**Hand-over after the visit: edge painting machine for leather straps**

A belt and bag-strap workshop still paints strap edges with a brush. They want a machine that paints both edges of a strap and then hangs it up to dry. We build to order, each one for a single workshop, and expect about 20 a year.

**Work**
- Straps 16 to 80 mm wide, 1 to 8 mm thick, 200 to 580 mm long, up to 0.3 kg. Each has a round-ended slot of 8 x 20 mm or more within 25 mm of one end.
- Water-based paint on both edges in one visit. The faces stay clean and wet edges are never touched.
- Cut edges wander: follow 3 mm either way.
- One strap a minute, presented by hand.
- At least 30 straps up to 50 mm wide drying at once, or 15 of the widest.
- Hold 0.4 litre of paint. Whatever holds open paint at the strap must come out for washing without tools.

**Place**
- Floor space 2.8 x 0.8 m, height 1.75 m. Concrete floor, which may be drilled.
- Everything enters by a door 0.8 m wide. The upstairs floor limits the whole to 100 kg.
- 230 V, 460 W. Filtered shop air at 5 bar, by 6 mm tube.
- Recipes and counts go over the mobile network; there is no cable network.

**Safety**
- The workshop puts up its own fence. Its gate switch has two contacts and comes on an M12 A-coded four-pin plug (IEC 61076-2-101). The machine must not run without it.
- Fitters work inside the fence, so drive nips that can hold a finger need fixed guards, with openings to ISO 13857.
- After a stop, nothing may sink and no strap may fall.

**Design reasoning**

**What the strap asks for**

The worst strap is different for each function. The longest sets the painting stroke: 580 mm, so I take 600. The heaviest, 0.3 kg or 3 N, sets the grip. The shortest sets the spacing of whatever holds it. The narrowest, 16 mm, leaves little room between two paint rollers.

**Move the paint, not the strap**

Drawing a strap past fixed rollers sweeps twice its length, 1160 mm. The drives that feed and turn the strap end at about 670 mm, so the top would reach 1.83 m, over the 1.75 m limit. So the strap stands still, upright, and two heads climb its edges. Painting one edge at a time would need a second pass with one edge already wet.

The operator hangs the strap on a pin at 1272 mm. An upright strip with nine suction cups, of which a strap covers six at most, takes it off the pin, turns half round and feeds it forward between the heads.

**Drying within 2.8 m**

Thirty straps in a straight row at 60 mm pitch need 1.8 m. With a 1.0 m station that uses the whole length and leaves nothing for drive or ends. A hook chain folded into a loop uses both sides: 240 links of 12.7 mm with a hook on every fifth pin give 48 hooks, 63.5 mm apart. Straps over 55 mm wide take every second hook.

The dryer is its own stand, so each unit passes the door. Its loop overhangs both ends, and with one end laden it would tip at an estimated 6 degrees. Each foot therefore takes a 5 x 50 concrete screw.

**A frame under the weight limit**

Both frames are 30 mm slotted aluminium profile, sawn and drilled in jigs. At this volume that needs no welding fixture and lets the long rails slide to their places. Frames and panels come to about 42 kg of an estimated 84. In 40 mm profile the metal grows by about (40/30)² = 1.8, which takes the machine to some 117 kg.

**Rollers that follow a wandering edge**

Each acetal head holds a 40 mm stainless roller that dips 3 mm into a pool. An adjustable doctor blade meters the film. The roller turns at 60 rpm, a rim speed of π x 40 = 126 mm/s, and the lift climbs at 125, so the roller rolls and does not wipe.

A motor with a left- and right-hand screw sets the gap between rollers from 108 down to 5 mm. A rigid link would gouge a wavy edge, so each nut pushes its head through a spring with 7 mm of float and paints at half of it. At 0.185 N/mm, compressed by 8 to 15 mm, the spring gives 1.5 to 2.8 N. The two sides can differ by 1.3 N. The 16 x 6 mm strip is about 1.9 N/mm stiff edgewise at the strap's upper end, so it yields 0.7 mm.

**Holding a strap by its face**

A 200 mm strap covers only one cup. At 40 kPa a 12 mm cup pulls 113 mm² x 0.04 = 4.5 N and holds about 2.3 N by friction. The heaviest such strap, 200 x 80 x 8 mm, weighs about 1.1 N. A 0.4 mm jet in each stem keeps uncovered cups from spoiling the vacuum.

For the transfer, bowed fingers reach over the wet edge and touch only the face. The hooks' free legs lean 45 degrees, so that they pass the slot of an upright strap 8 mm thick.

**Axes and what they have in hand**

Steppers are rated at half their holding torque.

- **Lift:** a screw 1.1 m long and 8 mm thick whips below 1000 rpm, while 400 mm/s at 8 mm lead needs 3000. So it is a belt on 18-tooth pulleys, radius 8.6 mm. The motor gives 0.275 x 3.7 x 0.9 / 0.0086 = 106 N, rated 100. The heads weigh about 3 kg, or 29 N. They stand some 40 mm off the 15 mm ball rail: 1.2 N m, of some 20 that such a block bears.
- **Feed:** an 8 mm lead screw, rated 60 N for a light horizontal carriage.
- **Turn:** 0.1 N m. The largest strap needs about 0.015 to reach speed in 0.1 s. Two bearings above the motor take the strip's leverage.
- **Slide:** 0.325 / 0.0086 = 38 N, rated 35. About 4 kg at 3 m/s² takes 12 N.
- **Hoist:** 0.21 / 0.0086 = 24 N, against about 9 N of weight.
- **Swivel:** 0.3 N m. A 0.3 kg strap at 96 mm takes 0.09 to start.
- **Chain:** 0.275 x 19 x 0.8 = 4.2 N m. Straps, hooks and chain weigh about 165 N. At a friction of 0.3 on a 38.6 mm wheel radius that is 1.9 N m; with the bends and the straps' overhang I estimate 2.8.

Lift and hoist have spring-applied brakes, because a belt does not hold itself.

Both halt a finger's 25 mm (ISO 13854) or more short of their guards. With its upper stop 30 mm higher, the lift would carry the width motor's bracket past the guard at 3 to 6 mm. Closed heads would strike that stop, so above the painting stroke the controller runs the lift only with the heads open. The hoist travels 236 mm; with 300, its carriage would close to 2 mm or less from its guards. The swivel therefore stands on four 40 mm posts, without which the gripper would end 39 mm too low for the hooks.

**Paint that can be washed out**

Trough and pot are 304, welded from sheet and square tube. A reversible pump doses each tray, then draws off what stands above an elbow's mouth. The tray lifts over a sill, drops clear of the roller and slides out under it by hand. Pot lid and trough cover also come off by hand, and a cock drains the pot.

**Making twenty a year**

No piece repays a mould. Plates are laser-cut, then drilled or tapped. Panels and cabinet are folded, carriages and heads milled, shafts turned. The belt guards have thin walls and slots that a cutter reaches badly, so they are printed in PA12. Chain guards are milled from clear polycarbonate, which keeps the chain in view. Motors, rails, belts, chain, gripper, swivel, pump, drivers and screen are bought; the controller board is our own.

**Leads on moving axes**

Leads leave through the cabinet floor and run under the frame. The lift's loop is clipped at half travel, so that it rolls. The slide's leads roll in a duct behind the top rail. Stop button and gate each open a two-channel input of the safety relay, which cuts drives and pump. Valves keep their state, so cups and gripper hold. The steel cabinet would screen the mobile link, so the antenna sits outside.

**Order of assembly and service**

Frame, front mast and cabinet come first, then the rear mast, feed, paint supply, lift, heads, strip and transfer. The dryer is built apart. Belts are tensioned before their guards are pushed on over them. One thumb screw frees a head from its two posts; its hose and motor lead must come off too.

**Check against the brief**

- Strap sizes and 0.3 kg: met by travel and grip. The stroke is 600 mm, the rollers part from 5 to 108, the jaws open 12, and 30 N x 0.3 = 9 N of grip holds 3. Straps over 68 mm wide are gripped up to 6 mm off their middle.
- Both edges in one visit: met, but by estimate not yet for the two kinds of strap named here. Clean faces, untouched wet edges and an even film: to be tested, above all on straps 1 mm thick and 80 wide, which may buckle, and on the shortest, which may swing on their single cup. With leather at 100 N/mm², the first buckle at π² x 100 x 80 / 12 / 80² = 1.0 N, and the springs give 2.1: they need softer springs or a backing. The second need another cup, as 1.3 N at 120 mm overcomes 2.3 N at 6. On the chain, straps 55 mm wide hang only 8.5 mm apart.
- Edge wander of 3 mm: not yet shown. The float gives 3.5 either way, so a strap may hang only 0.5 off centre. If trials show more, the float must grow.
- One strap a minute: to be tested. Moves at rated speeds take about 35 s for the narrowest strap. Loading through the gate adds a stop, a reset and a new homing, for which 25 s remain. If that is too short, the workshop's fence needs a loading hatch.
- Drying places: met. From the loading hook to the sensor that halts the chain there are 39, or at least 19 for the widest. Drying time is uncontrolled; there is no heater.
- Paint: met, 0.5 litre. Trays out without tools: met.
- Space: met, 2.48 x 0.71 m with the cabinet door shut, and 1.55 m high over the chain motor.
- Door: met, the deeper unit is 0.64 m. Mass: 84 kg by estimate, but 96 with 39 straps and paint. So near 100 it must be weighed, and the steel cabinet made of aluminium if it is over.
- 230 V and 460 W: drives under 5 A x 48 V plus 4.5 A x 24 V make 348 W, or about 410 W at the inlet. To be tested.
- Air: met, 5 bar through a 6 mm union. Mobile link: gateway and antenna are in the model, reception is to be measured on site.
- Gate switch: met for the plug. An empty socket counts as an open gate. But one contactor without feedback cuts the drives, and could weld shut: before release it needs a second in series, both monitored.
- Nip guards: missed in part. Lift belt, hoist belt and chain wheels are shut in, with gaps under the 4 mm of ISO 13857. The slide belt (0.65 / 0.0086 = 76 N) and the feed belt (37 N) are bare. These rely on the fence, and fitters work inside it. Before release the two bare belts need fixed guards and more room at their pulleys, which moving parts now pass at 5 mm or less.
- Nothing sinks or falls after a stop: met while air and 24 V last, if the brakes hold 0.08 N m (still to be specified), missed when air or 24 V fail: the spring-closed gripper still holds but the cups let go. Before release the strip needs a catch that holds a strap without air or power, and this has to be tested. Still to be worked out is how it leaves both edges to the rollers and the strap to the gripper. The model does not yet have this catch, nor the second contactor, nor the guards and the room for the two bare belts.

One more trade-off: hooks sit in turn on the leading and trailing pin of a link, so hanging a strap needs two taught positions, of the chain as well as the gripper: if the chain always stopped at the same place, every second hook would lie beyond the slide's travel.

design.py (build123d, millimetres) builds the pieces and their assembly, and ends with product, the parts list, where each made piece names the folder of its shop programs. Its other words: bodies: what moves as one, the first standing still; joins: how the copies of a body hold; joints: a tree, each at 0 in the pose drawn; stops: copies that meet at the end of a range; couples: gears, screws, belts and cables; springs: their two ends; cables: drawn only; order: each copy with the way it comes from, and how far; show: about six seconds of the product at work; carries: the load of its use; yearly: how many are made in a year; spec: the ratings, loads, sizes and flows of such a product; turn: leaves its place by turning; drives: what moves each axis; tools: tool points with their payload. Part 1 of 6:

FILE: design.py
"""Two-sided leather edge painting machine: a coating station and a drying stand with a hook chain."""

import math
from collections import defaultdict
from contextlib import contextmanager
from functools import cache

from build123d import *


# Straps: 16 to 80 wide, 1 to 8 thick and 200 to 580 long, with a round-ended slot of 8 x 20 or more within 25 of one end
EYE_L = 20

# Slotted profile, 30 series, slot 8
CELL = 30
HALF = CELL / 2
SLOT_W, SLOT_LIP, SLOT_ROOM, SLOT_SIDE, SLOT_DEEP = 8.2, 2.2, 16.5, 5.4, 9
CORE_D, CORE_TAP, CORNER_VOID, CORNER_VOID_AT, PROFILE_R = 6.8, 22, 3.6, 11.6, 2
KEY_HOLE = 6.5  # lets a key through to the button heads that lie in the slots
GUSSET, GUSSET_W, GUSSET_T, GUSSET_HOLE = 28, 24, 4, HALF

# Station frame
STATION_L, STATION_D, STATION_H = 1000, 600, 900
PLATE_W, PLATE_T, PLATE_MARGIN = 80, 12, 12  # corner plates
DECK = PLATE_T + CELL  # top of floor rails and panels
KERB = PLATE_T + 2 * CELL  # top of the outer bottom rails
WELL = STATION_D - 6 * CELL  # between the flat floor rails
CROSS_X = (430, 585, 725)
PANEL_T, PANEL_GAP, PANEL_LEG, PANEL_SCREW = 3, 1, 26, 45
MAST_X, MAST_Y, MAST_TOP, REAR_MAST_TOP = 555, 90, 1425, 1422
PORTAL_Y, PORTAL_TOP = 410, 463
BEAM_X, BEAM_FRONT, BEAM_TOP = MAST_X + HALF, 205, 560
BEAM_REAR = STATION_D - 2 * CELL
SPLICE_T, SPLICE_HOLES = 5, (-75, -35, 35, 75)  # on both narrow faces of the rear mast

# Ball rails: rail width, height, hole pitch, counterbore depth; block top, underside, width, length, holes along, across, thread depth
RAIL = {15: (15, 10, 40, 4.5, 16, 4, 32, 42, 20, 25, 4), 9: (9, 6.5, 20, 3.5, 10, 2, 20, 29, 10, 15, 3)}
BLOCK_H, BLOCK_L = RAIL[15][4], RAIL[15][7]
STOP_L, STOP_W, STOP_H, BUFFER_T = 7, 28, 13, 3  # the stop blocks at the rails' ends, and their rubber faces
SWITCH_L, SWITCH_T, SWITCH_GAP, SWITCH_SPACER, SENSOR_SPACER = 26, 6, 2, 6, 8

# Belts and pulleys: HTD 3M, the tooth form
BELT_PITCH, BELT_W, BELT_BACK, BELT_LAND, BELT_TOOTH = 3, 9, 0.8, 0.38, 1.15
AXIS_TEETH, FEED_TEETH = 18, 24
PULLEY_HUB, PULLEY_FACE = 7, 10
PULLEY_MID = PULLEY_HUB + 1 + PULLEY_FACE / 2
PULLEY_R = AXIS_TEETH * BELT_PITCH / math.tau
BELT_OFF = 23  # from the profile's face to the belt's middle
CLAMP_L, CLAMP_T, CLAMP_OFF, CLAMP_HOLES = 18, 6, 7, 10

# Motors: NEMA 17 and NEMA 11 faces, and the round planetary gearbox
NEMA17, NEMA17_HOLES, NEMA11, NEMA11_HOLES, NEMA11_L, PILOT, MOTOR_THREAD = 42, 31, 28, 23, 32, 22, 4.5
GEARBOX_PILOT, GEARBOX_CIRCLE = 25, 36
GEARBOX_HOLES = GEARBOX_CIRCLE / math.sqrt(2)
MOTOR_PLATE_W, MOTOR_PLATE_T, MOTOR_RISE, MOTOR_PLATE_SCREWS = 48, 5, 22, (28, 39)
IDLER_PLATE_T = 8

# Cups over the pulleys and idlers of lift and hoist; no gap is over the 4 that ISO 13857 allows beside a nip
GUARD_BORE, GUARD_ROOF, GUARD_WALL, GUARD_SLOT = 25, 30, 2.5, 3.7  # the roof's underside lies so far off the profile's face
GUARD_TONGUE, GUARD_SCREW, GUARD_SEAT, GUARD_FOOT = 22, 17, 30.5, 3  # from the axis: the tongue's end and its screw; heights of seat and foot
GUARD_ARM_W, GUARD_ARM_T, GUARD_ARM_AT = 16, 4, 3

# Lift and crosspiece
LIFT_RANGE, LIFT_Z, LIFT_CENTRES = (-115, 805), 535, 1098  # with its heads open, the lift stops a finger's 25 or more short of both guards
MAST_BACK = MAST_Y + CELL
CARRIAGE_T, CARRIAGE_CHANNEL, CLAMP_SEAT = 22, 18, 21
LIFT_CARRIAGE = (88, 16, 21, 64)  # width, below and above the block's middle, pitch of the screws on top
CROSS_L, CROSS_T, CROSS_FRONT, CROSS_WAIST, CROSS_REAR = 284, 6, 128, 177, 190
CROSS_TOP = LIFT_Z + LIFT_CARRIAGE[2] + CROSS_T
FLAG = CROSS_FRONT - MAST_BACK  # from a mast to the edge that its home switch sees

# Heads: x runs outward from the inner face, y back from the front, z up from the underside
HEAD_W, HEAD_D, HEAD_H, LID_T = 70, 70, 87, 3
HEAD_OPEN, HEAD_Y, HEAD_Z, HEAD_STROKE = 64, 130, 595, 51.5
ROLLER_D, ROLLER_W, ROLLER_X, ROLLER_Y, ROLLER_Z, ROLLER_HUB = 40, 14, 10, 51, 65, 8
WELL_X, WELL_Y, WELL_FLOOR, WELL_R, WINDOW_Y = (4, 64), (15, 62), 39, 6.5, 34
TRAY_H, TRAY_FLOOR, TRAY_WALL, TRAY_SPOUT, TRAY_PLAY, TRAY_FOOT = 12, 3, 1.7, 7.5, 0.2, (4, 14)
TRAY_DROP, TRAY_LEDGE, TRAY_SILL, TRAY_CATCH = 8, 5, 2, 1  # its way out under the roller; the ledge under its tail; width and height of the sill before its foot
SHAFT_D, SHAFT_END, SHAFT_SET, ROLLER_BEARING = 8, 76.5, 74, 15.95  # the seat is tight in acetal
SHAFT_PLAY = 0.4  # between knob and front bearing, for the acetal body to grow into
DOCTOR_T, DOCTOR_Y, DOCTOR_Z, DOCTOR_W, DOCTOR_GAP, EAR_X, EAR_D = 2, 18, 61, 16, 0.3, 102, 28
LUG_T, LUG_SCREWS = 4, (32, 46)
BLADE_X = ROLLER_X + ROLLER_D / 2 + DOCTOR_GAP
SETTER_Y, DOCTOR_PIN_X, DOCTOR_TRAVEL = 39, 84, 4.5  # the doctor's setting screw and guide pin
DOCTOR_SPRING = (0.5, 4.6, 24, 45, WELL_X[1] - BLADE_X - DOCTOR_T)  # wire, outside, coils, free and fitted length: 4.4 N
LID_SCREWS = [(17, y) for y in (4, HEAD_D - 4)]
HOSE_AT, POOL_Z, ELBOW_L = (51, 62), 48, 15  # the paint elbow in the rear wall; its mouth sets the pool's level
MOUNT_H, MOUNT_WEB, MOUNT_SCREWS, MOUNT_SEAT = 11.5, 2.5, (16, 26), 9
SADDLE_X, SADDLE_IN, SADDLE_OUT, SADDLE_D, SADDLE_WEB, LOCK_Z = 55.5, 14.5, 9.5, 54, 2, 28
POST_D, POST_PITCH, POST_LENGTHS = 8, 38, (45, 24)
SADDLE_H, POST_SUNK, SADDLE_SUNK = HEAD_Z - CROSS_TOP - RAIL[9][4], 14, 6
WIDTH_Y, WIDTH_Z, WIDTH_MOTOR_X, WIDTH_LEAD, WIDTH_NUT_HOLES, WIDTH_BRACKET_T = 162, 580, 17, 2, 24, 5
POSTS = [(WIDTH_Y - HEAD_Y + side * POST_PITCH / 2, length) for side, length in zip((-1, 1), POST_LENGTHS)]
FLOAT, WIDTH_NUT_T, WIDTH_NUT_D, WIDTH_NUT_L, FLOAT_PIN = 7, 3, 9, 12, 4  # each head gives way so far before its nut, and paints at half of it
FLOAT_SPRING = (0.5, 8, 7, 25, SADDLE_IN - SADDLE_WEB + SADDLE_OUT + FLOAT - WIDTH_NUT_L)  # 1.5 to 2.8 N on the strap's edge
HEAD_RAIL_L, HEAD_RAIL_HOLES = 80, (-34, -14, 6, 26)  # outward from its middle; the block covers the last
HEAD_RAIL_X = HEAD_OPEN + SADDLE_X - HEAD_STROKE / 2

# Feed, suction strip and strap plate
FEED_RANGE, STRIP_Y, FEED_BLOCK, FEED_PLATE_T = (-124, 135), 337, 36, 6
TURN_MOTOR_L, TURN_HOUSING_H, TURN_BEARING, TURN_SEAT, TURN_SET, TURN_SUNK = 34, 28, (10, 22, 6), 10.5, 16, 7  # two 6900 bearings
TURN_BOSS = (34, 2)
TURN_Z = BEAM_TOP + BLOCK_H + FEED_PLATE_T + TURN_MOTOR_L
SCREW_X, SCREW_Z, SCREW_FRONT, SCREW_REAR, FEED_LEAD = 643, 524, 217, 520, 8
FEED_BELT_Y, FEED_CENTRES, FEED_MOTOR_Y, FEED_BRACKET_T = 505, 453, 486, 2
ARM_Y, ARM_T, ARM_SCREWS, BUMPER_AT, BUMPER_D, BUMPER_H = 349, 10, (608, 620), (613, 546), 22, 8
STRIP_W, STRIP_T, STRIP_FOOT, STRIP_TOP, STRIP_SCREWS, STRIP_HOLE = 16, 6, 670, 1481, (6, 30), 1147
HUB_D, HUB_Z, HUB_L, HUB_BORE = 20, 646, 60, 5
HUB_END = TURN_Z + 2.5 - HUB_Z  # its journal ends just over the motor's pilot
CUP_Z = (771, 851, 930, 1000, 1072, 1221, 1333, 1394, 1471)
CUP_REACH, STEM_L, STEM_BORE, STEM_JET, TEE_ARM, TEE_OFF, REDUCER_L = 30, 19, (2.5, 29.6), 0.4, 9, 8, 16  # inside of the vacuum fittings
TEE_Y = STRIP_Y - STRIP_T / 2 - TEE_OFF
LOOP_Z, LOOP_H, LOOP_OUT, LOOP_IN, LOOP_R, LOOP_WIRE = 1065, 40, 9, 6, 5, 3  # the roller's motor passes it by 4.5 on the narrowest strap
STRAP_PLATE_W, STRAP_PLATE_T, STRAP_PLATE_Z, STRAP_PLATE_TIP = 58, 4, (708, 1362), 29
CUP_SQUEEZE, THINNEST = 1.5, 1  # the feed presses the cups' lips so far onto a strap; on the thinnest it then stands at its buffer
STRAP_PLATE_Y = STRIP_Y + CUP_REACH + FEED_RANGE[1] - CUP_SQUEEZE + THINNEST
STRAP_PLATE_SCREWS, PIN_Z, PIN_D, PIN_L = (770, 1310), 1272, 4, 108  # the plate's screws, and the hidden end of the pin that a strap hangs on

# Paint trough, pot and pump
TROUGH_X, TROUGH_D, TROUGH_Z, TROUGH_T, SKIRT_Z, TAB_Z = (408, 666), 40, (62, 120), 1.5, 78, 140
TROUGH_BACK = PORTAL_Y - CELL
COVER_SHANK, COVER_SHOULDER, COVER_RELIEF, COVER_RELIEF_D = 9, 1.4, 1.6, 4.6
COVER_SCREW_AT, DRAIN_D = (443, 99), 12
DRAIN_Z = TROUGH_Z[0] + TROUGH_T + DRAIN_D / 2  # the port is flush with the trough's floor
POT_W, POT_WALL, POT_Y, POT_TOP, POT_PLATE, POT_EAR = 70, 2, 343, 104, 2, 45
POT_X = TROUGH_X[1] + POT_W / 2
COCK_Y, COCK_Z, COCK_BORE, COCK_THREAD, COCK_SOCKET, COCK_L = 322, 48, 6, 10, 10, 20  # the drain at the pot's floor
PUMP_W, PUMP_D, PUMP_H, PUMP_Z, PUMP_HOLES, PUMP_SCREWS_Z, PUMP_BRACKET_T = 74, 62, 25, 171, (56, 40), (122, 148), 4

# Transfer
SLIDE_RANGE, SLIDE_BLOCK_X, SLIDE_RAIL_Y, SLIDE_PLATE_T = (-331, 0), 967, 45, 6
SLIDE_MOTOR_X, SLIDE_BELT_Z, SLIDE_CENTRES, SLIDE_CLAMP_X, SLIDE_MOTOR_SCREWS = 1028, 897, 375, 1007, (40, 65)
COLUMN_X, COLUMN_Y, COLUMN_L = 982, 60, 404
COLUMN_Z = STATION_H + BLOCK_H + SLIDE_PLATE_T
HOIST_RANGE, HOIST_Z, HOIST_CENTRES, HOIST_CARRIAGE = (0, 236), 994, 417, (46, 16, 65, 34, 6)  # carriage and shelf stop a finger's 25 or more short of both guards
SHELF_W, SHELF_L, SHELF_T, GRIP_Y = 68, 98, 5, 182
TABLE_L, TABLE_W, TABLE_H, TABLE_TOP, TABLE_HOLES, TABLE_PITCH = 50, 42, 14, 19, (40, 32), 18  # the swivel's holes
SWIVEL_RISE, SWIVEL_STUD = 40, 6  # posts that lift the swivel off its shelf, so that the gripper reaches the hooks
GRIP_ARM_T, GRIP_NOSE, GRIP_L, GRIP_W, GRIP_H, GRIP_SCREWS = 4, 60, 42, 30, 22, (16, 34)
JAW_STROKE, JAW_IN, JAW_OUT, JAW_SCREWS, FINGER_L, FINGER_H, PAD_L, PAD_T = 6, 3, 8, (4, 9.5), 40, 8, 8, 1
PAD_REACH = GRIP_NOSE + FINGER_L - PAD_L / 2  # from the swivel; at the slide's end the pads lie on the strap's middle
DUCT_X, DUCT_D, DUCT_Z, DUCT_LIP, DUCT_T, DUCT_SCREWS = (750, 945), 54, 842, 26, 1.5, 150  # carries the slide's rolling loop behind the top rail

# Cabinet and console
CAB_X, CAB_Y, CAB_TOP, CAB_T, SILL_Z = (32, 152), (145, 540), 667, 1.5, 74
CAB_D, CAB_W, CAB_MID = CAB_X[1] - CAB_X[0], CAB_Y[1] - CAB_Y[0], sum(CAB_Y) / 2
DOOR_Y, DOOR_GAP, DOOR_D, PIVOT, DOOR_SWING, LATCH_AT = (149, 535), 4, 20, (42, 520), 103, (217, 347)
DOOR_PLAY = 1.2  # under the upper pivot's nut
DOOR_Z = (SILL_Z + DOOR_GAP, CAB_TOP - CAB_T - DOOR_GAP - DOOR_PLAY)
KEEPER_LEG, CAM_T, CAM_X = 10, 3, DOOR_D + CAB_T + 0.5  # behind the door's face
CAB_SCREWS = [(x, y) for x in (75, 125) for y in (195, 490)]
CABLE_PORTS, PORT_D = [(100, 260), (100, 340), (100, 420)], 32
CHASSIS_W, CHASSIS_H, CHASSIS_T, CHASSIS_Z, CHASSIS_HOLES, STANDOFF_L = 340, 530, 4, 375, (316, 506), 10
INLET_AT, AIR_AT, FAN_AT, FAN_W, FAN_HOLES = (88, 420), (88, 300), (92, 170), 60, 50  # in the far side
GATE_AT, GATE_HOLE = (88, 550), 16.4  # the gate switch's socket in the far side; its hole is 16.2 or more once coated
ANTENNA_AT, ANTENNA_D, ANTENNA_H, ANTENNA_STUD = (88, 350), 46, 15, 14  # the gateway's antenna on the far side, outside the steel
CONSOLE_W, CONSOLE_H, CONSOLE_D, CONSOLE_SEAM, CONSOLE_LAP, CONSOLE_LEAN, CONSOLE_Z = 234, 216, 52, 37, 11, 33, 727
CONSOLE_PIVOT, CONSOLE_SCREWS = (117, 19), (18, 190)  # up the face and behind it; up the face
CONSOLE_LOCK = (92, 21)  # a screw in the far cheek holds the lean against a blow on the stop button
SCREEN_W, SCREEN_H, SCREEN_V, SCREEN_CUT, SCREEN_HOLES = 174, 122, 137, (150, 104), (164, 112)
BUTTON_PITCH, BUTTON_ROWS, BUTTON_D = 40, (20, 50), 16
BUTTON_PLATE_W, BUTTON_PLATE_V, BUTTON_PLATE_T = 212, (4, 68), 1
STAND_X, STAND_T, STAND_HOLES, CONSOLE_PORT = (34, 139), 3, (50, 180), 16

# On the mounting plate: width, height, depth, and the middle of each
MOTOR_SUPPLY, MOTOR_SUPPLY_AT = (215, 115, 30), (-52, 180)
CONTROL_SUPPLY, CONTROL_SUPPLY_AT = (97, 129, 30), (112, 172)
DRIVER, DRIVER_AT = (27, 92, 69), [(42 * k, -185) for k in range(-3, 4)]
VALVES, VALVES_AT = (90, 60, 45), (-105, -60)
BOARD_W, BOARD_H, BOARD_T, BOARD_AT, BOARD_LIFT = 150, 100, 1.6, (50, -60), 8
BOARD_HOLES = [(x, y) for x in (-70, 0, 70) for y in (-45, 45)]
POWER_PLUG, CONTACTOR_PLUG, BUTTON_PLUG = (-64, 12), (-64, 26), (48, 43)
CONTACTOR_PITCH = 3.81  # finer than the inlet's 5.08, so that their plugs can't be swapped
BUS_PLUGS = {name: (-66, -7 - 9 * k) for k, name in enumerate(("screen", "swivel", "gateway", "drivers"))}
STEP_PLUGS = {axis: (14 * k, -37) for k, axis in enumerate(("turn", "feed", "chain", "hoist", "slide", "width", "lift"), -3)}
OUTPUT_PLUGS = {name: (13 * k, 37) for k, name in enumerate(("left roller", "right roller", "pump", "gripper valve", "vacuum valve"), -3)}
SENSOR_PLUGS = {name: (66, 32 - 8 * k) for k, name in enumerate(("stop", "vacuum", "strap", "jaw", "feed", "chain", "hoist", "slide", "lift"))}
DIN_L, DIN_V, DIN_SCREWS, PLATE_EARTH = 300, 48, 280, (146, 5)
DIN_UNITS = {"Breaker": (-110, 36), "Contactor": (-65, 36), "Safety relay": (-25, 22.5), "Gateway": (15, 36), "Terminal row": (80, 78)}  # place, width

# Dryer
DRYER_X, DRYER_Y, DRYER_L, DRYER_D = 1743, 137, 530, 470
FOOT_H, FOOT_D, FOOT_IN, FOOT_PLATE_W, DRYER_POST, MID_RAIL = 45, 38, 40, 60, 1400, 467
DRYER_BASE = FOOT_H + PLATE_T
# With one end of the loop laden the stand would tip at 6 degrees: on site each foot gets a 5 x 50 concrete screw, drilled for and driven through its foot plate
ANCHOR_AT, ANCHOR_ACCESS = (9.2, 9.2), 11  # from the stem toward the stand's middle, clear of the rails
TRACK_TOP, TRACK_L = DRYER_BASE + DRYER_POST, 1170
WEAR_ROOF, WEAR_MITRE, WEAR_PLAY = 3.3, 60, 0.2  # of the chain's guide
STRAP_SENSOR_Z = 1350

# Hook chain, ISO 606 083: roller, width between the inner plates and over the outer ones, plate depth
CHAIN_PITCH, CHAIN_LINKS, HOOK_EVERY, WHEEL_TEETH, WHEEL_T = 12.7, 240, 5, 19, 4.4
CHAIN_ROLLER, CHAIN_INNER, CHAIN_OUTER, CHAIN_PLATE = 7.75, 4.9, 10.4, 10.3
CHAIN_PIN_D, CHAIN_PIN_L, CHAIN_HEADROOM = 4.1, 12.9, 0.75  # the joining link's clip lies underneath
WHEEL_R = CHAIN_PITCH / 2 / math.sin(math.pi / WHEEL_TEETH)
END_LINKS = 7
RUN_LINKS = (CHAIN_LINKS - WHEEL_TEETH) / 2 - END_LINKS
WHEEL_X, WHEEL_Y = RUN_LINKS * CHAIN_PITCH / 2, END_LINKS * CHAIN_PITCH / 2
TRACK_Y = WHEEL_Y + WHEEL_R
CHAIN_Z = TRACK_TOP - CELL - WEAR_ROOF - CHAIN_HEADROOM - CHAIN_PIN_L / 2
WHEEL_ARM_W, WHEEL_ARM_T, WHEEL_ARM_SCREWS, TIE_X = 26, 8, (84, 107), 34  # from the wheel, along the track
DRIVE_BEARING, DRIVE_FLANGE, DRIVE_HOUSING_D, DRIVE_GRIP = (15, 24, 5), (26, 1), 46, 28  # two F6802 bearings carry the drive wheel
WHEEL_BORE, WHEEL_KEY, GEARBOX_KEY = 12, (4, 12, 2.5), (3, 14, 1.8)  # DIN 6885 A: width and height, length, depth in the shaft
HOOK_W, HOOK_T, HOOK_NECK, HOOK_VEE = 7, 2, 4, (12, -25)
HOOK_LEAN, HOOK_LEG = 45, 31  # the free leg leans out far enough to pass through an upright strap 8 thick
HOOK_TIP = (HOOK_VEE[0] + HOOK_LEG * math.sin(math.radians(HOOK_LEAN)), HOOK_VEE[1] + HOOK_LEG * math.cos(math.radians(HOOK_LEAN)))
HOOK_LINE = [(-5, -HOOK_T / 2), (7, -HOOK_T / 2), HOOK_VEE, HOOK_TIP]

# At each end of the loop a clear guard and its cover shut in both wheels; the chain itself closes the rim
CHAIN_GUARD_R, CHAIN_GUARD_L, CHAIN_GUARD_NOSE, CHAIN_GUARD_T, CHAIN_GUARD_FLOOR = 30, 62, 129, 15, 4  # round the wheels' axes, from them toward the tracks, and its width there
CHAIN_POCKET_R, CHAIN_POCKET_WAIST, CHAIN_HUB_HOLE = 44, 28, 28
CHAIN_COVER_R, CHAIN_COVER_T, CHAIN_COVER_PLAY, CHAIN_COVER_SCREWS = 45, 3, 1, [(-23, 0), (55, 0)]
PILLAR_AT = (52, 17)  # a hexagon standoff under each wheel's arm
PILLAR_M = 4  # both threads, major diameter
PILLAR_PITCH = 0.7  # thread pitch
PILLAR_L = 30  # length of the hexagon, the height that it gives
PILLAR_STUD = 8  # stud length
PILLAR_AF = 7  # width across flats
PILLAR_DEPTH = 8  # female thread depth

# Gate socket: IEC 61076-2-101, M12, A-coded, four pins
GATE_SOCKET_SPOTS = [(1.945, 1.945), (-1.945, 1.945), (-1.945, -1.945), (1.945, -1.945)]  # contacts' places, x and y
GATE_SOCKET_PIND = 1  # pin diameter of the plug
GATE_SOCKET_KEYS = [90]  # keyways round the insert, only indicated
GATE_SOCKET_RIBS = []  # ribs round the insert in place of keyways (B), only indicated
GATE_SOCKET_KEYW = 0.9  # width of keyway or rib, only indicated
GATE_SOCKET_MATE = 12  # inner thread, which takes the screw of a cable plug with pins, pitch 1 mm
GATE_SOCKET_CORE = 8.4  # insert diameter
GATE_SOCKET_DEEP = 9  # depth of the room for the plug
GATE_SOCKET_THREAD = 16  # thread in the panel
GATE_SOCKET_FACE = 4  # front end above the seat
GATE_SOCKET_TAIL = 15  # housing behind the seat
GATE_SOCKET_CUP = 4  # length of the solder ends
GATE_SOCKET_L = 23  # length overall
GATE_SOCKET_FLANGE = 20  # flange diameter
GATE_SOCKET_FZ = 0  # where the flange begins
GATE_SOCKET_FT = 4  # flange thickness
GATE_SOCKET_NUT = 19  # nut across flats
GATE_SOCKET_NZ = -5  # where the nut begins
GATE_SOCKET_NUTT = 3  # nut thickness

# Metric screws: pitch, clearance hole, key size; heads (diameter, height) of ISO 4762 and ISO 7380; nuts (across flats, height)
PITCH = {1.6: 0.35, 2.5: 0.45, 3: 0.5, 4: 0.7, 5: 0.8, 6: 1, 8: 1.25}
CLEAR = {1.6: 1.8, 2.5: 2.9, 3: 3.4, 4: 4.5, 5: 5.5, 6: 6.6, 8: 9}
KEY = {1.6: 1.5, 2.5: 2, 3: 2.5, 4: 3, 5: 4, 6: 5, 8: 6}
CAP_HEAD = {1.6: (3, 1.6), 2.5: (4.5, 2.5), 3: (5.5, 3), 4: (7, 4), 5: (8.5, 5), 6: (10, 6), 8: (13, 8)}
BUTTON_HEAD = {3: (5.7, 1.65), 4: (7.6, 2.2), 5: (9.5, 2.75), 6: (10.5, 3.3), 8: (14, 4.4)}
SUNK_HEAD = 2.24  # ISO 10642, times the diameter
NUT = {3: (5.5, 2.4), 4: (7, 3.2), 5: (8, 4.7), 8: (13, 6.8)}
WASHER = {  # bore, outside, thickness
    "Earth lock washer": (4.3, 8, 0.5), "Large washer M4": (4.3, 12, 1), "Heavy washer M6": (6.4, 17, 3), "Lock washer M5": (5.4, 9, 1.8), "Lock washer M8": (8.7, 13.5, 2.5),
    "Shim ring": (12.1, 18, 1.5)}
CIRCLIP = {8: (7.6, 0.8, 1.5, 3.2), 10: (9.6, 1, 1.8, 3.3), 12: (11.5, 1, 1.8, 3.3)}  # DIN 471: groove, thickness, width, lugs
END_PLAY = 0.1  # beside a circlip
EDGE_BREAK = 0.3  # on cut edges that a hand meets, where the piece is too long to tumble
PRESS, BEARING_FIT = 0.02, 0.01  # a seat is so much under the size of its m6 dowel, and of its bearing
CLINCH = {3: (4.2, 6.3, 1.5), 5: (6.4, 8.7, 2), 6: (8.7, 11, 4)}  # shank, body, height
STANDOFF_D = {3: 4.2, 5: 7.1}

X, Y, Z = Vector(1, 0, 0), Vector(0, 1, 0), Vector(0, 0, 1)
SIDES = (-1, 1)


# ---------------------------------------------------------------- features that the pieces share


def at(point, z=Z, x=None):
    """A place: its origin, and where its z and x point."""
    return Location(Plane(Vector(point), x_dir=x or (Y if abs(z.X) > 0.9 else X), z_dir=z))


def grid(along, across, x=0, y=0):
    """The four corners of a hole pattern."""
    return [(x + i * along / 2, y + j * across / 2) for i in SIDES for j in SIDES]


def rectangle(x0, x1, y0, y1, radius=0):
    return [(x0, y0, radius), (x1, y0, radius), (x1, y1, radius), (x0, y1, radius)]


def symmetric(half):
    """An outline from its right half."""
    return half + [(-p[0], *p[1:]) for p in reversed(half) if p[0]]


def outline(corners):
    """A face through corners (x, y) or (x, y, radius)."""
    points, turns = [Vector(p[:2]) for p in corners], []
    for k, (corner, p) in enumerate(zip(corners, points)):
        radius = corner[2] if len(corner) > 2 else 0
        a, b = (points[k - 1] - p).normalized(), (points[(k + 1) % len(points)] - p).normalized()
        half = math.acos(max(-1, min(1, a.dot(b)))) / 2
        turns.append([p + a * (radius / math.tan(half)), p + (a + b).normalized() * (radius / math.sin(half) - radius), p + b * (radius / math.tan(half))] if radius else [p])
    edges = []
    for turn, following in zip(turns, turns[1:] + turns[:1]):
        if len(turn) == 3:
            edges.append(Edge.make_three_point_arc(*turn))
        if (following[0] - turn[-1]).length > 1e-6:
            edges.append(Edge.make_line(turn[-1], following[0]))
    face = Face(Wire(edges))
    return face if face.normal_at().Z > 0 else -face


def folded(line, thickness):
    """The corners of a sheet's section along its middle line, bent at an inside radius of one thickness."""
    points, left, right = [Vector(p) for p in line], [], []
    ways = [(b - a).normalized() for a, b in zip(points, points[1:])]
    for p, a, b in zip(points, ways[:1] + ways, ways + ways[-1:]):
        mitre, turn = Z.cross(a + b) * (thickness / 2 / (1 + a.dot(b))), a.cross(b).Z
        for side, corners in ((1, left), (-1, right)):
            q = p + mitre * side
            corners.append((q.X, q.Y, 0 if abs(turn) < 1e-9 else thickness if turn * side > 0 else 2 * thickness))
    return left + right[::-1]


def pad(corners, start, end, plane=Plane.XY, mode=Mode.ADD):
    """Sketches an outline on a plane and extrudes it from start to end."""
    with BuildSketch(plane.offset(start)) as sketch:
        add(outline(corners))
    extrude(sketch.sketch, amount=end - start, dir=plane.z_dir, mode=mode)


def block(x0, x1, y0, y1, z0, z1, radius=0, mode=Mode.ADD):
    pad(rectangle(x0, x1, y0, y1, radius), z0, z1, mode=mode)


def spin(section, place=Location(), mode=Mode.ADD):
    """Sketches a half section (radius, z) and revolves it about the z of a place."""
    with BuildSketch(Plane(place * Plane.XZ.location)) as sketch:
        add(outline(section))
    revolve(sketch.sketch, Axis.Z.located(place), mode=mode)


def ring(bore, outside, z0, z1, place=Location(), mode=Mode.ADD):
    spin(rectangle(bore / 2, outside / 2, z0, z1), place, mode)


def hexagon(flats, z0, z1, mode=Mode.ADD):
    radius = flats / math.sqrt(3)
    pad([(radius * math.cos(k * math.pi / 3), radius * math.sin(k * math.pi / 3)) for k in range(6)], z0, z1, mode=mode)


def holes(face, points, d, depth, sink=0, bore=None):
    """Holes into a face (a place whose z points out of the metal), with a countersink of that diameter or a counterbore (diameter, depth)."""
    mouth = [(d / 2, (d - sink) / 2), (sink / 2, 0)] if sink else [(d / 2, -bore[1]), (bore[0] / 2, -bore[1]), (bore[0] / 2, 0)] if bore else [(d / 2, 0)]
    with BuildPart(mode=Mode.PRIVATE) as cutter:
        spin([(0, 0), (0, -depth), (d / 2, -depth), *mouth])
    add([face * Pos(*p) * cutter.part for p in points], mode=Mode.SUBTRACT)


def sunk_holes(face, points, size, depth):
    """Holes for ISO 10642 countersunk screws."""
    holes(face, points, CLEAR[size], depth, sink=SUNK_HEAD * size)


def blind_threads(face, points, size, depth):
    """Tapped holes, drilled three pitches deeper."""
    holes(face, points, size, depth)
    holes(face, points, size - PITCH[size], depth + 3 * PITCH[size])


def blind_seats(face, points, d, depth, sink=0):
    """Reamed holes, drilled 0.2 smaller and 1 deeper."""
    holes(face, points, d, depth, sink)
    holes(face, points, round(d - 0.2, 1), depth + 1)


def circlip_groove(d, z):
    ring(CIRCLIP[d][0], d + 1, z, z + CIRCLIP[d][1] + END_PLAY, mode=Mode.SUBTRACT)


def motor_square(side, corner):
    edge = side / 2
    return symmetric([(edge - corner, -edge), (edge, corner - edge), (edge, edge - corner), (edge - corner, edge)])


def top(height):
    return Location((0, 0, height))


def pan(width, height, depth, t):
    """A sheet with four edges folded back: its face lies on z = 0. The corners close to a hairline, above a relief."""
    for span, length, plane in ((width, height, Plane.XZ), (height, width, Plane.YZ)):
        edge = (span - t) / 2
        pad(folded([(-edge, -depth), (-edge, -t / 2), (edge, -t / 2), (edge, -depth)], t), 2.5 * t - length / 2, length / 2 - 2.5 * t, plane)
        for side in SIDES:
            pad(rectangle(side * edge - t / 2, side * edge + t / 2, -depth, -3 * t), t + 0.3 - length / 2, length / 2 - t - 0.3, plane)


# ---------------------------------------------------------------- profiles


def profile_section(cells):
    """Outline, round voids (x, y, diameter) and middle void of the 30 x 30 and 30 x 60 profile."""
    cores = [(k - (cells - 1) / 2) * CELL for k in range(cells)]
    floor = SLOT_ROOM / 2 - (SLOT_DEEP - SLOT_SIDE)
    slot = symmetric([(-SLOT_W / 2, 0), (-SLOT_W / 2, SLOT_LIP), (-SLOT_ROOM / 2, SLOT_LIP), (-SLOT_ROOM / 2, SLOT_SIDE), (-floor, SLOT_DEEP)])
    end = cells * HALF
    half = [(x + u, v - HALF) for x in cores for u, v in slot] + [(end, -HALF, PROFILE_R)] + [(end - v, u) for u, v in slot] + [(end, HALF, PROFILE_R)]
    voids = [(x, 0, CORE_D) for x in cores] + [(x, y, CORNER_VOID) for x, y in grid(2 * (cores[-1] + CORNER_VOID_AT), 2 * CORNER_VOID_AT)]
    waist = [(floor, SLOT_LIP - HALF), (floor, -SLOT_DEEP), (SLOT_DEEP, -floor), (SLOT_DEEP, floor), (floor, SLOT_DEEP), (floor, HALF - SLOT_LIP)]
    return half + [(-p[0], -p[1], *p[2:]) for p in half], voids, [symmetric(waist)] * (cells - 1)


def profile(cells, length, tapped=(), across=(), edgewise=()):
    """A length of profile along z. tapped: the ends (0, 1) whose cores take M8; across: key holes (x, z); edgewise: key holes (z) through the width."""
    corners, voids, middle = profile_section(cells)
    with BuildPart() as bar:
        with BuildSketch():
            add(outline(corners))
            for x, y, d in voids:
                with Locations((x, y)):
                    Circle(d / 2, mode=Mode.SUBTRACT)
            for void in middle:
                add(outline(void), mode=Mode.SUBTRACT)
        extrude(amount=length)
        for end in tapped:
            holes(at((0, 0, end * length), Z if end else -Z), [v[:2] for v in voids[:cells]], 8, CORE_TAP)
        if across:
            holes(at((0, -HALF, 0), -Y), across, KEY_HOLE, CELL)
        if edgewise:
            holes(at((cells * HALF, 0, 0), X), [(0, z) for z in edgewise], KEY_HOLE, cells * CELL)
    return bar.part


def both_slots(*places):
    return [(side * HALF, z) for z in places for side in SIDES]


def make_corner_post():
    return profile(2, STATION_H - CELL - PLATE_T, (1,), both_slots(HALF), [CELL + HALF])


def make_bottom_rail():
    return profile(2, STATION_L - 2 * CELL, (0, 1), edgewise=[MAST_X - CELL])


def make_floor_rail():
    return profile(2, STATION_L - 2 * CELL, (0, 1), [(HALF, MAST_X - CELL)], [x - CELL for x in CROSS_X])


def make_end_rail():
    return profile(2, STATION_D - 4 * CELL, (0, 1))


def make_cross_rail():
    return profile(1, WELL, (0, 1), edgewise=[PORTAL_Y - 3 * CELL + side * HALF for side in SIDES])


def make_top_rail():
    return profile(2, STATION_L, across=both_slots(HALF, MAST_X, STATION_L - HALF))


def make_front_mast():
    return profile(2, MAST_TOP - DECK, (0,))


def make_mast_packer():
    return profile(1, 2 * CELL, across=[(0, HALF)])


def make_rear_mast_post():
    return profile(2, STATION_H - CELL - KERB, (0, 1), edgewise=[BEAM_TOP - HALF - KERB])


def make_rear_mast():
    return profile(2, REAR_MAST_TOP - STATION_H)


def make_portal_post():
    return profile(2, PORTAL_TOP - CELL - DECK, (0, 1))


def make_portal_beam():
    start = CROSS_X[0] - HALF
    return profile(2, CROSS_X[2] + HALF - start, across=both_slots(HALF, CROSS_X[2] - start) + [(-HALF, BEAM_X + side * HALF - start) for side in SIDES])


def make_beam_prop():
    return profile(2, BEAM_TOP - CELL - PORTAL_TOP, (0, 1))


def make_feed_beam():
    return profile(2, BEAM_REAR - BEAM_FRONT, (1,), both_slots(PORTAL_Y - HALF - BEAM_FRONT))


def make_column():
    return profile(2, COLUMN_L, (0,))


def make_dryer_post():
    return profile(1, DRYER_POST, (0,))


def make_dryer_rail():
    """The long rails and the two top beams have one length."""
    return profile(1, DRYER_L - 2 * CELL)


def make_dryer_side_rail():
    return profile(1, DRYER_D - 2 * CELL)


def make_track():
    blank = profile(1, TRACK_L)
    with BuildPart() as track:
        add(blank)
        holes(at((0, -HALF, TRACK_L / 2), -Y), [(0, 0)], 3, CELL)  # for the wear strip's screw
    return track.part


# ---------------------------------------------------------------- frame plates


def corner_blank(width):
    """Ties the two rails that meet at a post."""
    block(0, width, 0, width, 0, PLATE_T, 2)
    sunk_holes(top(PLATE_T), [(HALF, width - PLATE_MARGIN), (width - PLATE_MARGIN, HALF)], 6, PLATE_T)


def make_corner_plate():
    with BuildPart() as plate:
        corner_blank(PLATE_W)
    return plate.part


def make_foot_plate():
    with BuildPart() as plate:
        corner_blank(FOOT_PLATE_W)
        sunk_holes(top(PLATE_T), [(HALF, HALF)], 8, PLATE_T)
        holes(top(PLATE_T), [(FOOT_IN, FOOT_IN)], 8, PLATE_T)
        holes(Pos(FOOT_IN, FOOT_IN, PLATE_T), [ANCHOR_AT], ANCHOR_ACCESS, PLATE_T)
    return plate.part


LEFT_PANEL = (CELL + PANEL_GAP, CROSS_X[0] - HALF - PANEL_GAP)
RIGHT_PANEL = (CROSS_X[2] + HALF + PANEL_GAP, STATION_L - CELL - PANEL_GAP)


def floor_panel(x0, x1):
    """Flush with the floor rails; its two legs are screwed into their inner slots."""
    edge = (WELL - PANEL_T) / 2
    pad(folded([(-edge, -PANEL_LEG), (-edge, -PANEL_T / 2), (edge, -PANEL_T / 2), (edge, -PANEL_LEG)], PANEL_T), 0, x1 - x0, Plane.YZ)
    holes(at((0, -WELL / 2, 0), -Y), [(PANEL_SCREW, -HALF), (x1 - x0 - PANEL_SCREW, -HALF)], CLEAR[5], WELL)


def make_left_panel():
    with BuildPart() as panel:
        floor_panel(*LEFT_PANEL)
        station = Location((-LEFT_PANEL[0], -STATION_D / 2, 0))
        holes(station, CAB_SCREWS, CLEAR[5], PANEL_T)
        holes(station, CABLE_PORTS, PORT_D + 14, PANEL_T)
    return panel.part


def make_right_panel():
    with BuildPart() as panel:
        floor_panel(*RIGHT_PANEL)
    return panel.part


def make_splice_plate():
    with BuildPart() as plate:
        block(SPLICE_HOLES[0] - HALF, SPLICE_HOLES[-1] + HALF, -14, 14, 0, SPLICE_T, 3)
        holes(top(SPLICE_T), [(x, 0) for x in SPLICE_HOLES], CLEAR[6], SPLICE_T)
    return plate.part


def make_strap_plate():
    foot, head = STRAP_PLATE_Z
    with BuildPart() as plate:
        pad(symmetric([(0, 0, 2), (STRAP_PLATE_W / 2, STRAP_PLATE_TIP, 2), (STRAP_PLATE_W / 2, head - foot, 2)]), 0, STRAP_PLATE_T)
        sunk_holes(top(STRAP_PLATE_T), [(0, z - foot) for z in STRAP_PLATE_SCREWS], 4, STRAP_PLATE_T)
        holes(top(STRAP_PLATE_T), [(0, PIN_Z - foot)], PIN_D + 0.1, STRAP_PLATE_T)
    return plate.part


def sleeve(bore, outside, length, edge=0.5):
    spin([(bore / 2, 0), (outside / 2 - edge, 0), (outside / 2, edge), (outside / 2, length - edge), (outside / 2 - edge, length), (bore / 2, length)])


def make_plate_spacer():
    with BuildPart() as spacer:
        sleeve(CLEAR[4], 18, BEAM_REAR - STRAP_PLATE_Y - STRAP_PLATE_T)
    return spacer.part


# ---------------------------------------------------------------- belt axes


def motor_seat(face, pitch, depth, size=3):
    holes(face, [(0, 0)], (GEARBOX_PILOT if pitch == GEARBOX_HOLES else PILOT) + 0.3, depth)
    holes(face, grid(pitch, pitch), CLEAR[size], depth)


def mast_head(pitch):
    """Holds a motor across the top end of a mast."""
    edge, foot = MOTOR_PLATE_W / 2, -MOTOR_PLATE_SCREWS[1] - 6
    with BuildPart() as plate:
        pad(symmetric([(HALF, foot, 2), (HALF, HALF - 2 * edge, 2), (edge, -edge, 2), (edge, edge, 2)]), 0, MOTOR_PLATE_T)
        motor_seat(top(MOTOR_PLATE_T), pitch, MOTOR_PLATE_T)
        holes(top(MOTOR_PLATE_T), [(0, -y) for y in MOTOR_PLATE_SCREWS], CLEAR[5], MOTOR_PLATE_T)
        holes(top(MOTOR_PLATE_T), [(0, -GUARD_SCREW)], 3, MOTOR_PLATE_T)  # for the pulley's guard
    return plate.part


def make_lift_motor_plate():
    return mast_head(GEARBOX_HOLES)


def make_hoist_motor_plate():
    return mast_head(NEMA17_HOLES)


SLIDE_SLOT = SLIDE_BELT_Z - STATION_H + HALF  # the top rail's rear slot lies so far under the slide's pulleys


def make_slide_motor_plate():
    edge, tail = NEMA17 / 2, SLIDE_MOTOR_SCREWS[1] + 10
    with BuildPart() as plate:
        pad([(-edge, -edge - 2, 2), (tail, -edge - 2, 2), (tail, 1, 2), (edge, 1, 2), (edge, edge, 2), (-edge, edge, 2)], 0, MOTOR_PLATE_T)
        motor_seat(top(MOTOR_PLATE_T), NEMA17_HOLES, MOTOR_PLATE_T)
        holes(top(MOTOR_PLATE_T), [(x, -SLIDE_SLOT) for x in SLIDE_MOTOR_SCREWS], CLEAR[5], MOTOR_PLATE_T)
    return plate.part


def make_idler_plate():
    """Slides in the top rail's slot to tension the belt."""
    with BuildPart() as plate:
        pad(symmetric([(26, -SLIDE_SLOT - 10, 2), (26, -4, 2), (7, 6, 2)]), 0, IDLER_PLATE_T)
        holes(top(IDLER_PLATE_T), [(side * 17, -SLIDE_SLOT) for side in SIDES], CLEAR[5], IDLER_PLATE_T)
        holes(top(IDLER_PLATE_T), [(0, 0)], 5, IDLER_PLATE_T)
    return plate.part


IDLER_W = PULLEY_FACE + 4


def make_idler_spacer():
    with BuildPart() as spacer:
        sleeve(5.2, 16, BELT_OFF - IDLER_W / 2, 0.3)
    return spacer.part


def make_short_idler_spacer():
    with BuildPart() as spacer:
        sleeve(5.2, 11.6, BELT_OFF - IDLER_W / 2 - IDLER_PLATE_T, 0.3)
    return spacer.part


GUARD_D, GUARD_H = GUARD_BORE + 2 * GUARD_WALL, GUARD_ROOF + GUARD_WALL
BELT_RUN = PULLEY_R + (BELT_BACK - BELT_LAND - BELT_TOOTH) / 2  # from the axis to the middle of each run
TONGUE_HALF = BELT_RUN - GUARD_SLOT / 2


def guard_cup(rim):
    """Goes over a pulley on the z axis. The belt leaves along x by two slots, and a tongue fills the room between its runs."""
    spin([(0, rim), (GUARD_D / 2, rim), (GUARD_D / 2, GUARD_H, 2), (0, GUARD_H)])
    block(0, GUARD_TONGUE, -TONGUE_HALF, TONGUE_HALF, rim, GUARD_H, 2)
    ring(0, GUARD_BORE, 0, GUARD_ROOF, mode=Mode.SUBTRACT)
    for side in SIDES:
        block(0, GUARD_TONGUE, side * BELT_RUN - GUARD_SLOT / 2, side * BELT_RUN + GUARD_SLOT / 2, 0, GUARD_ROOF, mode=Mode.SUBTRACT)


def pulley_guard(pitch):
    """Its foot is centred between the heads of the motor's screws."""
    foot, rim = pitch / math.sqrt(2) - CAP_HEAD[3][0] / 2 - 0.25, MOTOR_PLATE_T + GUARD_FOOT
    with BuildPart() as guard:
        spin([(0, MOTOR_PLATE_T), (foot - 0.6, MOTOR_PLATE_T), (foot, MOTOR_PLATE_T + 0.6), (foot, rim), (0, rim)])
        block(0, GUARD_TONGUE, -TONGUE_HALF, TONGUE_HALF, MOTOR_PLATE_T, rim, 2)
        guard_cup(rim)
        holes(top(GUARD_H), [(GUARD_SCREW, 0)], CLEAR[3], GUARD_H, bore=(6.5, GUARD_H - GUARD_SEAT))
    return guard.part


def make_lift_pulley_guard():
    return pulley_guard(GEARBOX_HOLES)


def make_hoist_pulley_guard():
    return pulley_guard(NEMA17_HOLES)

def make_idler_guard():
    """Stands on two legs beside the idler's spacer, centred on the axle's washer. Its arm is screwed into the profile's side slot, so that it follows the idler when the belt is tensioned."""
    edge, flange = GUARD_ARM_W / 2, BELT_OFF - PULLEY_FACE / 2 - 1
    x0, x1 = GUARD_ARM_AT - edge, GUARD_ARM_AT + edge
    with BuildPart() as guard:
        block(x0, x1, 0, HALF, 0, GUARD_H)
        guard_cup(0)
        for side in SIDES:  # over the slide plate, and alike on the other side
            block(*sorted((side * edge, side * GUARD_TONGUE)), -HALF, HALF, 0, flange, mode=Mode.SUBTRACT)
        pad([(x0, -HALF - edge, 2), (x1, -HALF - edge, 2), (x1, GUARD_H), (x0, GUARD_H)], -HALF - GUARD_ARM_T, -HALF, Plane.XZ)
        holes(at((GUARD_ARM_AT, HALF + GUARD_ARM_T, -HALF), Y), [(0, 0)], CLEAR[4], GUARD_ARM_T)
        holes(top(GUARD_H), [(0, 0)], WASHER["Lock washer M5"][1] + 0.8, GUARD_WALL)
    return guard.part


def make_stop_block():
    """Bridges the slot behind a rail's end, so that its screw clamps both lips."""
    with BuildPart() as body:
        block(-STOP_L / 2, STOP_L / 2, -STOP_W / 2, STOP_W / 2, 0, STOP_H, 0.5)
        holes(top(STOP_H), [(0, 0)], CLEAR[4], STOP_H)
    return body.part


def make_buffer():
    with BuildPart() as rubber:
        block(-STOP_W / 2, STOP_W / 2, -STOP_H / 2, STOP_H / 2, 0, BUFFER_T, 0.5)
    return rubber.part


def carriage(width, below, above, screws, relief=0):
    """Sits on a rail block, y up. Both belt runs pass through its channel, and one is clamped to the channel's wall."""
    edge = width / 2
    heel = [(edge - relief, -below, 2), (edge - relief, 0, 7), (edge, relief, 2)] if relief else [(edge, -below, 2)]
    with BuildPart() as body:
        pad([(-edge, -below, 2), *heel, (edge, above, 2), (-edge, above, 2)], 0, CARRIAGE_T)
        block(-PULLEY_R - BELT_BACK, PULLEY_R + BELT_BACK + 0.5, -below, above, 0, CARRIAGE_CHANNEL, mode=Mode.SUBTRACT)
        holes(top(CARRIAGE_T), grid(RAIL[15][9], RAIL[15][8]), CLEAR[3], CARRIAGE_T)
        holes(at((-width / 2, 0, BELT_OFF - BLOCK_H + CLAMP_OFF), -X), [(side * CLAMP_HOLES / 2, 0) for side in SIDES], CLEAR[3], width / 2, bore=(6.5, width / 2 - CLAMP_SEAT))
        blind_threads(at((0, above, CARRIAGE_T / 2), Y), [(side * screws / 2, 0) for side in SIDES], 4, 8)
    return body.part


def make_lift_carriage():
    return carriage(*LIFT_CARRIAGE)


def make_hoist_carriage():
    return carriage(*HOIST_CARRIAGE)


ANCHOR_H = STATION_H + BLOCK_H - SLIDE_BELT_Z - PULLEY_R - BELT_BACK


def make_belt_anchor():
    with BuildPart() as anchor:
        block(-CLAMP_L / 2, CLAMP_L / 2, -5, CLAMP_OFF + 5, 0, ANCHOR_H, 1)
        holes(top(ANCHOR_H), [(side * CLAMP_HOLES / 2, CLAMP_OFF) for side in SIDES], CLEAR[3], ANCHOR_H)
    return anchor.part


# ---------------------------------------------------------------- coating heads

HEAD_RAIL_SCREWS = [(side * (HEAD_RAIL_X + k), 0) for side in SIDES for k in HEAD_RAIL_HOLES[:3]]
HEAD_STOPS = [(side * (HEAD_RAIL_X + end * (HEAD_STROKE + RAIL[9][7] + 3) / 2), 0) for side in SIDES for end in SIDES]
WIDTH_BRACKET_SCREWS = [(-15, side * 7) for side in SIDES]


def make_crosspiece():
    """Notched in front for rail and belt. Behind, it is cut back for the strap, and passes feed beam and hanger by a finger's 25 or more. The head rails lie on y = 0."""
    front, face, waist, rear = (y - WIDTH_Y for y in (CROSS_FRONT, MAST_BACK + BLOCK_H, CROSS_WAIST, CROSS_REAR))
    fore = symmetric([(-CROSS_L / 2, front, 2), (-18, front, 2), (-18, face + 1, 2), (-11, face + 1, 1), (-11, face + 14, 2)])
    with BuildPart() as plate:
        pad([*fore, (CROSS_L / 2, waist, 2), (-44, waist, 3), (-50, rear, 2), (-CROSS_L / 2, rear, 2)], 0, CROSS_T)
        sunk_holes(top(CROSS_T), [(side * LIFT_CARRIAGE[3] / 2, face + CARRIAGE_T / 2) for side in SIDES], 4, CROSS_T)
        holes(top(CROSS_T), HEAD_RAIL_SCREWS + [(WIDTH_MOTOR_X + x, y) for x, y in WIDTH_BRACKET_SCREWS], 3, CROSS_T)
        holes(top(CROSS_T), HEAD_STOPS, 3 - PRESS, CROSS_T)
    return plate.part


def make_width_bracket():
    rise = WIDTH_Z - CROSS_TOP
    with BuildPart() as bracket:
        block(-WIDTH_BRACKET_T, 0, -15, 15, 0, rise + 14.5)
        block(-20, -WIDTH_BRACKET_T, -11.5, 11.5, 0, 3)
        motor_seat(at((0, 0, rise), X), NEMA11_HOLES, WIDTH_BRACKET_T, 2.5)
        holes(top(3), WIDTH_BRACKET_SCREWS, CLEAR[3], 3)
    return bracket.part


FLOAT_PINS = [(side * WIDTH_NUT_HOLES / 2, 0) for side in SIDES]


def make_saddle():
    """Carries a head on two posts. The width screw's nut slides in its outer face, and pushes it through a spring in the bore."""
    with BuildPart() as saddle:
        block(-SADDLE_IN, SADDLE_OUT, -SADDLE_D / 2, SADDLE_D / 2, -SADDLE_H, 0, 2)
        holes(top(0), grid(RAIL[9][8], RAIL[9][9]), CLEAR[3], SADDLE_H, bore=(6.5, SADDLE_SUNK))
        blind_seats(top(0), [(0, side * POST_PITCH / 2) for side in SIDES], POST_D - PRESS, POST_SUNK, sink=POST_D + 1)
        outer, width = at((SADDLE_OUT, 0, WIDTH_Z - HEAD_Z), X), SADDLE_IN + SADDLE_OUT
        holes(outer, [(0, 0)], CLEAR[5], width, bore=(WIDTH_NUT_D + 0.2, width - SADDLE_WEB))
        blind_threads(outer, FLOAT_PINS, 3, 8)
    return saddle.part


def coil(wire, outside, coils, free, fitted):
    with BuildPart() as spring:
        ring(outside - 2 * wire, outside, 0, fitted)
    return spring.part


def make_float_spring():
    return coil(*FLOAT_SPRING)


def make_doctor_spring():
    return coil(*DOCTOR_SPRING)


def tray_way(end):
    """Runs in from the window."""
    return [(-1, WINDOW_Y), (end, WINDOW_Y, WELL_R), (end, WELL_Y[1], WELL_R), (-1, WELL_Y[1])]


DOCTOR_BED = DOCTOR_Z - DOCTOR_W / 2  # the doctor slides on this floor
DOCTOR_SLOT = (6, WELL_X[1] - WELL_R, DOCTOR_BED - 3)  # width, inner end, bottom
WELL_LEVELS = {"well": DOCTOR_BED, "ledge": WELL_FLOOR, "sill": WELL_FLOOR - TRAY_DROP, "sump": WELL_FLOOR - TRAY_DROP - TRAY_CATCH}


def make_right_head_body():
    (width, inner, bottom), (x0, x1), (y0, y1) = DOCTOR_SLOT, WELL_X, WELL_Y
    well, ledge, sill, sump = WELL_LEVELS.values()
    with BuildPart() as body:
        block(0, HEAD_W, 0, HEAD_D, 0, HEAD_H, 1)
        pad([(x0, y0, WELL_R), (x1, y0, WELL_R), (x1, y1, WELL_R), (-1, y1), (-1, WINDOW_Y), (x0, WINDOW_Y, 3)], well, HEAD_H, mode=Mode.SUBTRACT)
        pad(tray_way(x1), ledge, well, mode=Mode.SUBTRACT)
        pad(tray_way(x1 - TRAY_LEDGE), sill, ledge, mode=Mode.SUBTRACT)
        block(TRAY_SILL, x1 - TRAY_LEDGE, WINDOW_Y, y1, sump, sill, WELL_R, Mode.SUBTRACT)
        pad(rectangle(DOCTOR_Y - width / 2, DOCTOR_Y + width / 2, bottom, HEAD_H + width, width / 2), inner, HEAD_W, Plane.YZ, Mode.SUBTRACT)
        front = at((0, 0, 0), -Y)
        holes(front, [(ROLLER_X, ROLLER_Z)], ROLLER_BEARING, HEAD_D)  # both F688 seats in one bore
        for y, length in POSTS:
            blind_seats(at((SADDLE_X, y, 0), -Z), [(0, 0)], POST_D + 0.1, length - POST_SUNK + 0.5, sink=POST_D + 1.5)
        holes(front, [(SADDLE_X, LOCK_Z)], 4, POSTS[0][0])
        blind_threads(at((ROLLER_X, HEAD_D, ROLLER_Z), Y), [(x, 0) for x in MOUNT_SCREWS], 3, HEAD_D - WELL_Y[1])
        blind_threads(at((HEAD_W, 0, DOCTOR_Z), X), [(y, 0) for y in LUG_SCREWS], 3, HEAD_W - WELL_X[1])
        holes(at((HEAD_W, 0, DOCTOR_Z), X), [(SETTER_Y, 0)], CLEAR[3], HEAD_W - WELL_X[1])
        holes(at((0, WELL_Y[1] - 2, 0), -Y), [HOSE_AT], 8.2, HEAD_D)
        blind_threads(top(HEAD_H), LID_SCREWS, 3, 8)
    return body.part


def mirrored(part):
    with BuildPart() as other:
        mirror(part, Plane.YZ)
    return other.part


def make_left_head_body():
    return mirrored(make_right_head_body())


def make_tray():
    """Holds the pool, 3 under its rim, that the roller dips 3 into. Its foot is lifted over the sill by hand; it then drops clear of roller and elbow and slides out of the window."""
    def rim(inset):
        edge, nose, tail = (WELL_Y[1] - WINDOW_Y) / 2 - inset, inset - TRAY_PLAY - TRAY_SPOUT, WELL_X[1] - inset
        return [(nose, -edge, 2.6), (tail, -edge, WELL_R - inset), (tail, edge, WELL_R - inset), (nose, edge, 2.6)]

    toe, (long, wide) = TRAY_SILL + TRAY_PLAY, TRAY_FOOT
    with BuildPart() as tray:
        pad(rim(TRAY_PLAY), 0, TRAY_H)
        pad(rim(TRAY_PLAY + TRAY_WALL), TRAY_FLOOR, TRAY_H, mode=Mode.SUBTRACT)
        block(toe, toe + long, -wide / 2, wide / 2, -TRAY_DROP - TRAY_CATCH, 0, 1)
    return tray.part


def make_head_lid():
    with BuildPart() as lid:
        block(0, HEAD_W, 0, HEAD_D, -LID_T / 2, LID_T / 2, 1)
        holes(top(LID_T / 2), LID_SCREWS, CLEAR[3], LID_T)
    return lid.part
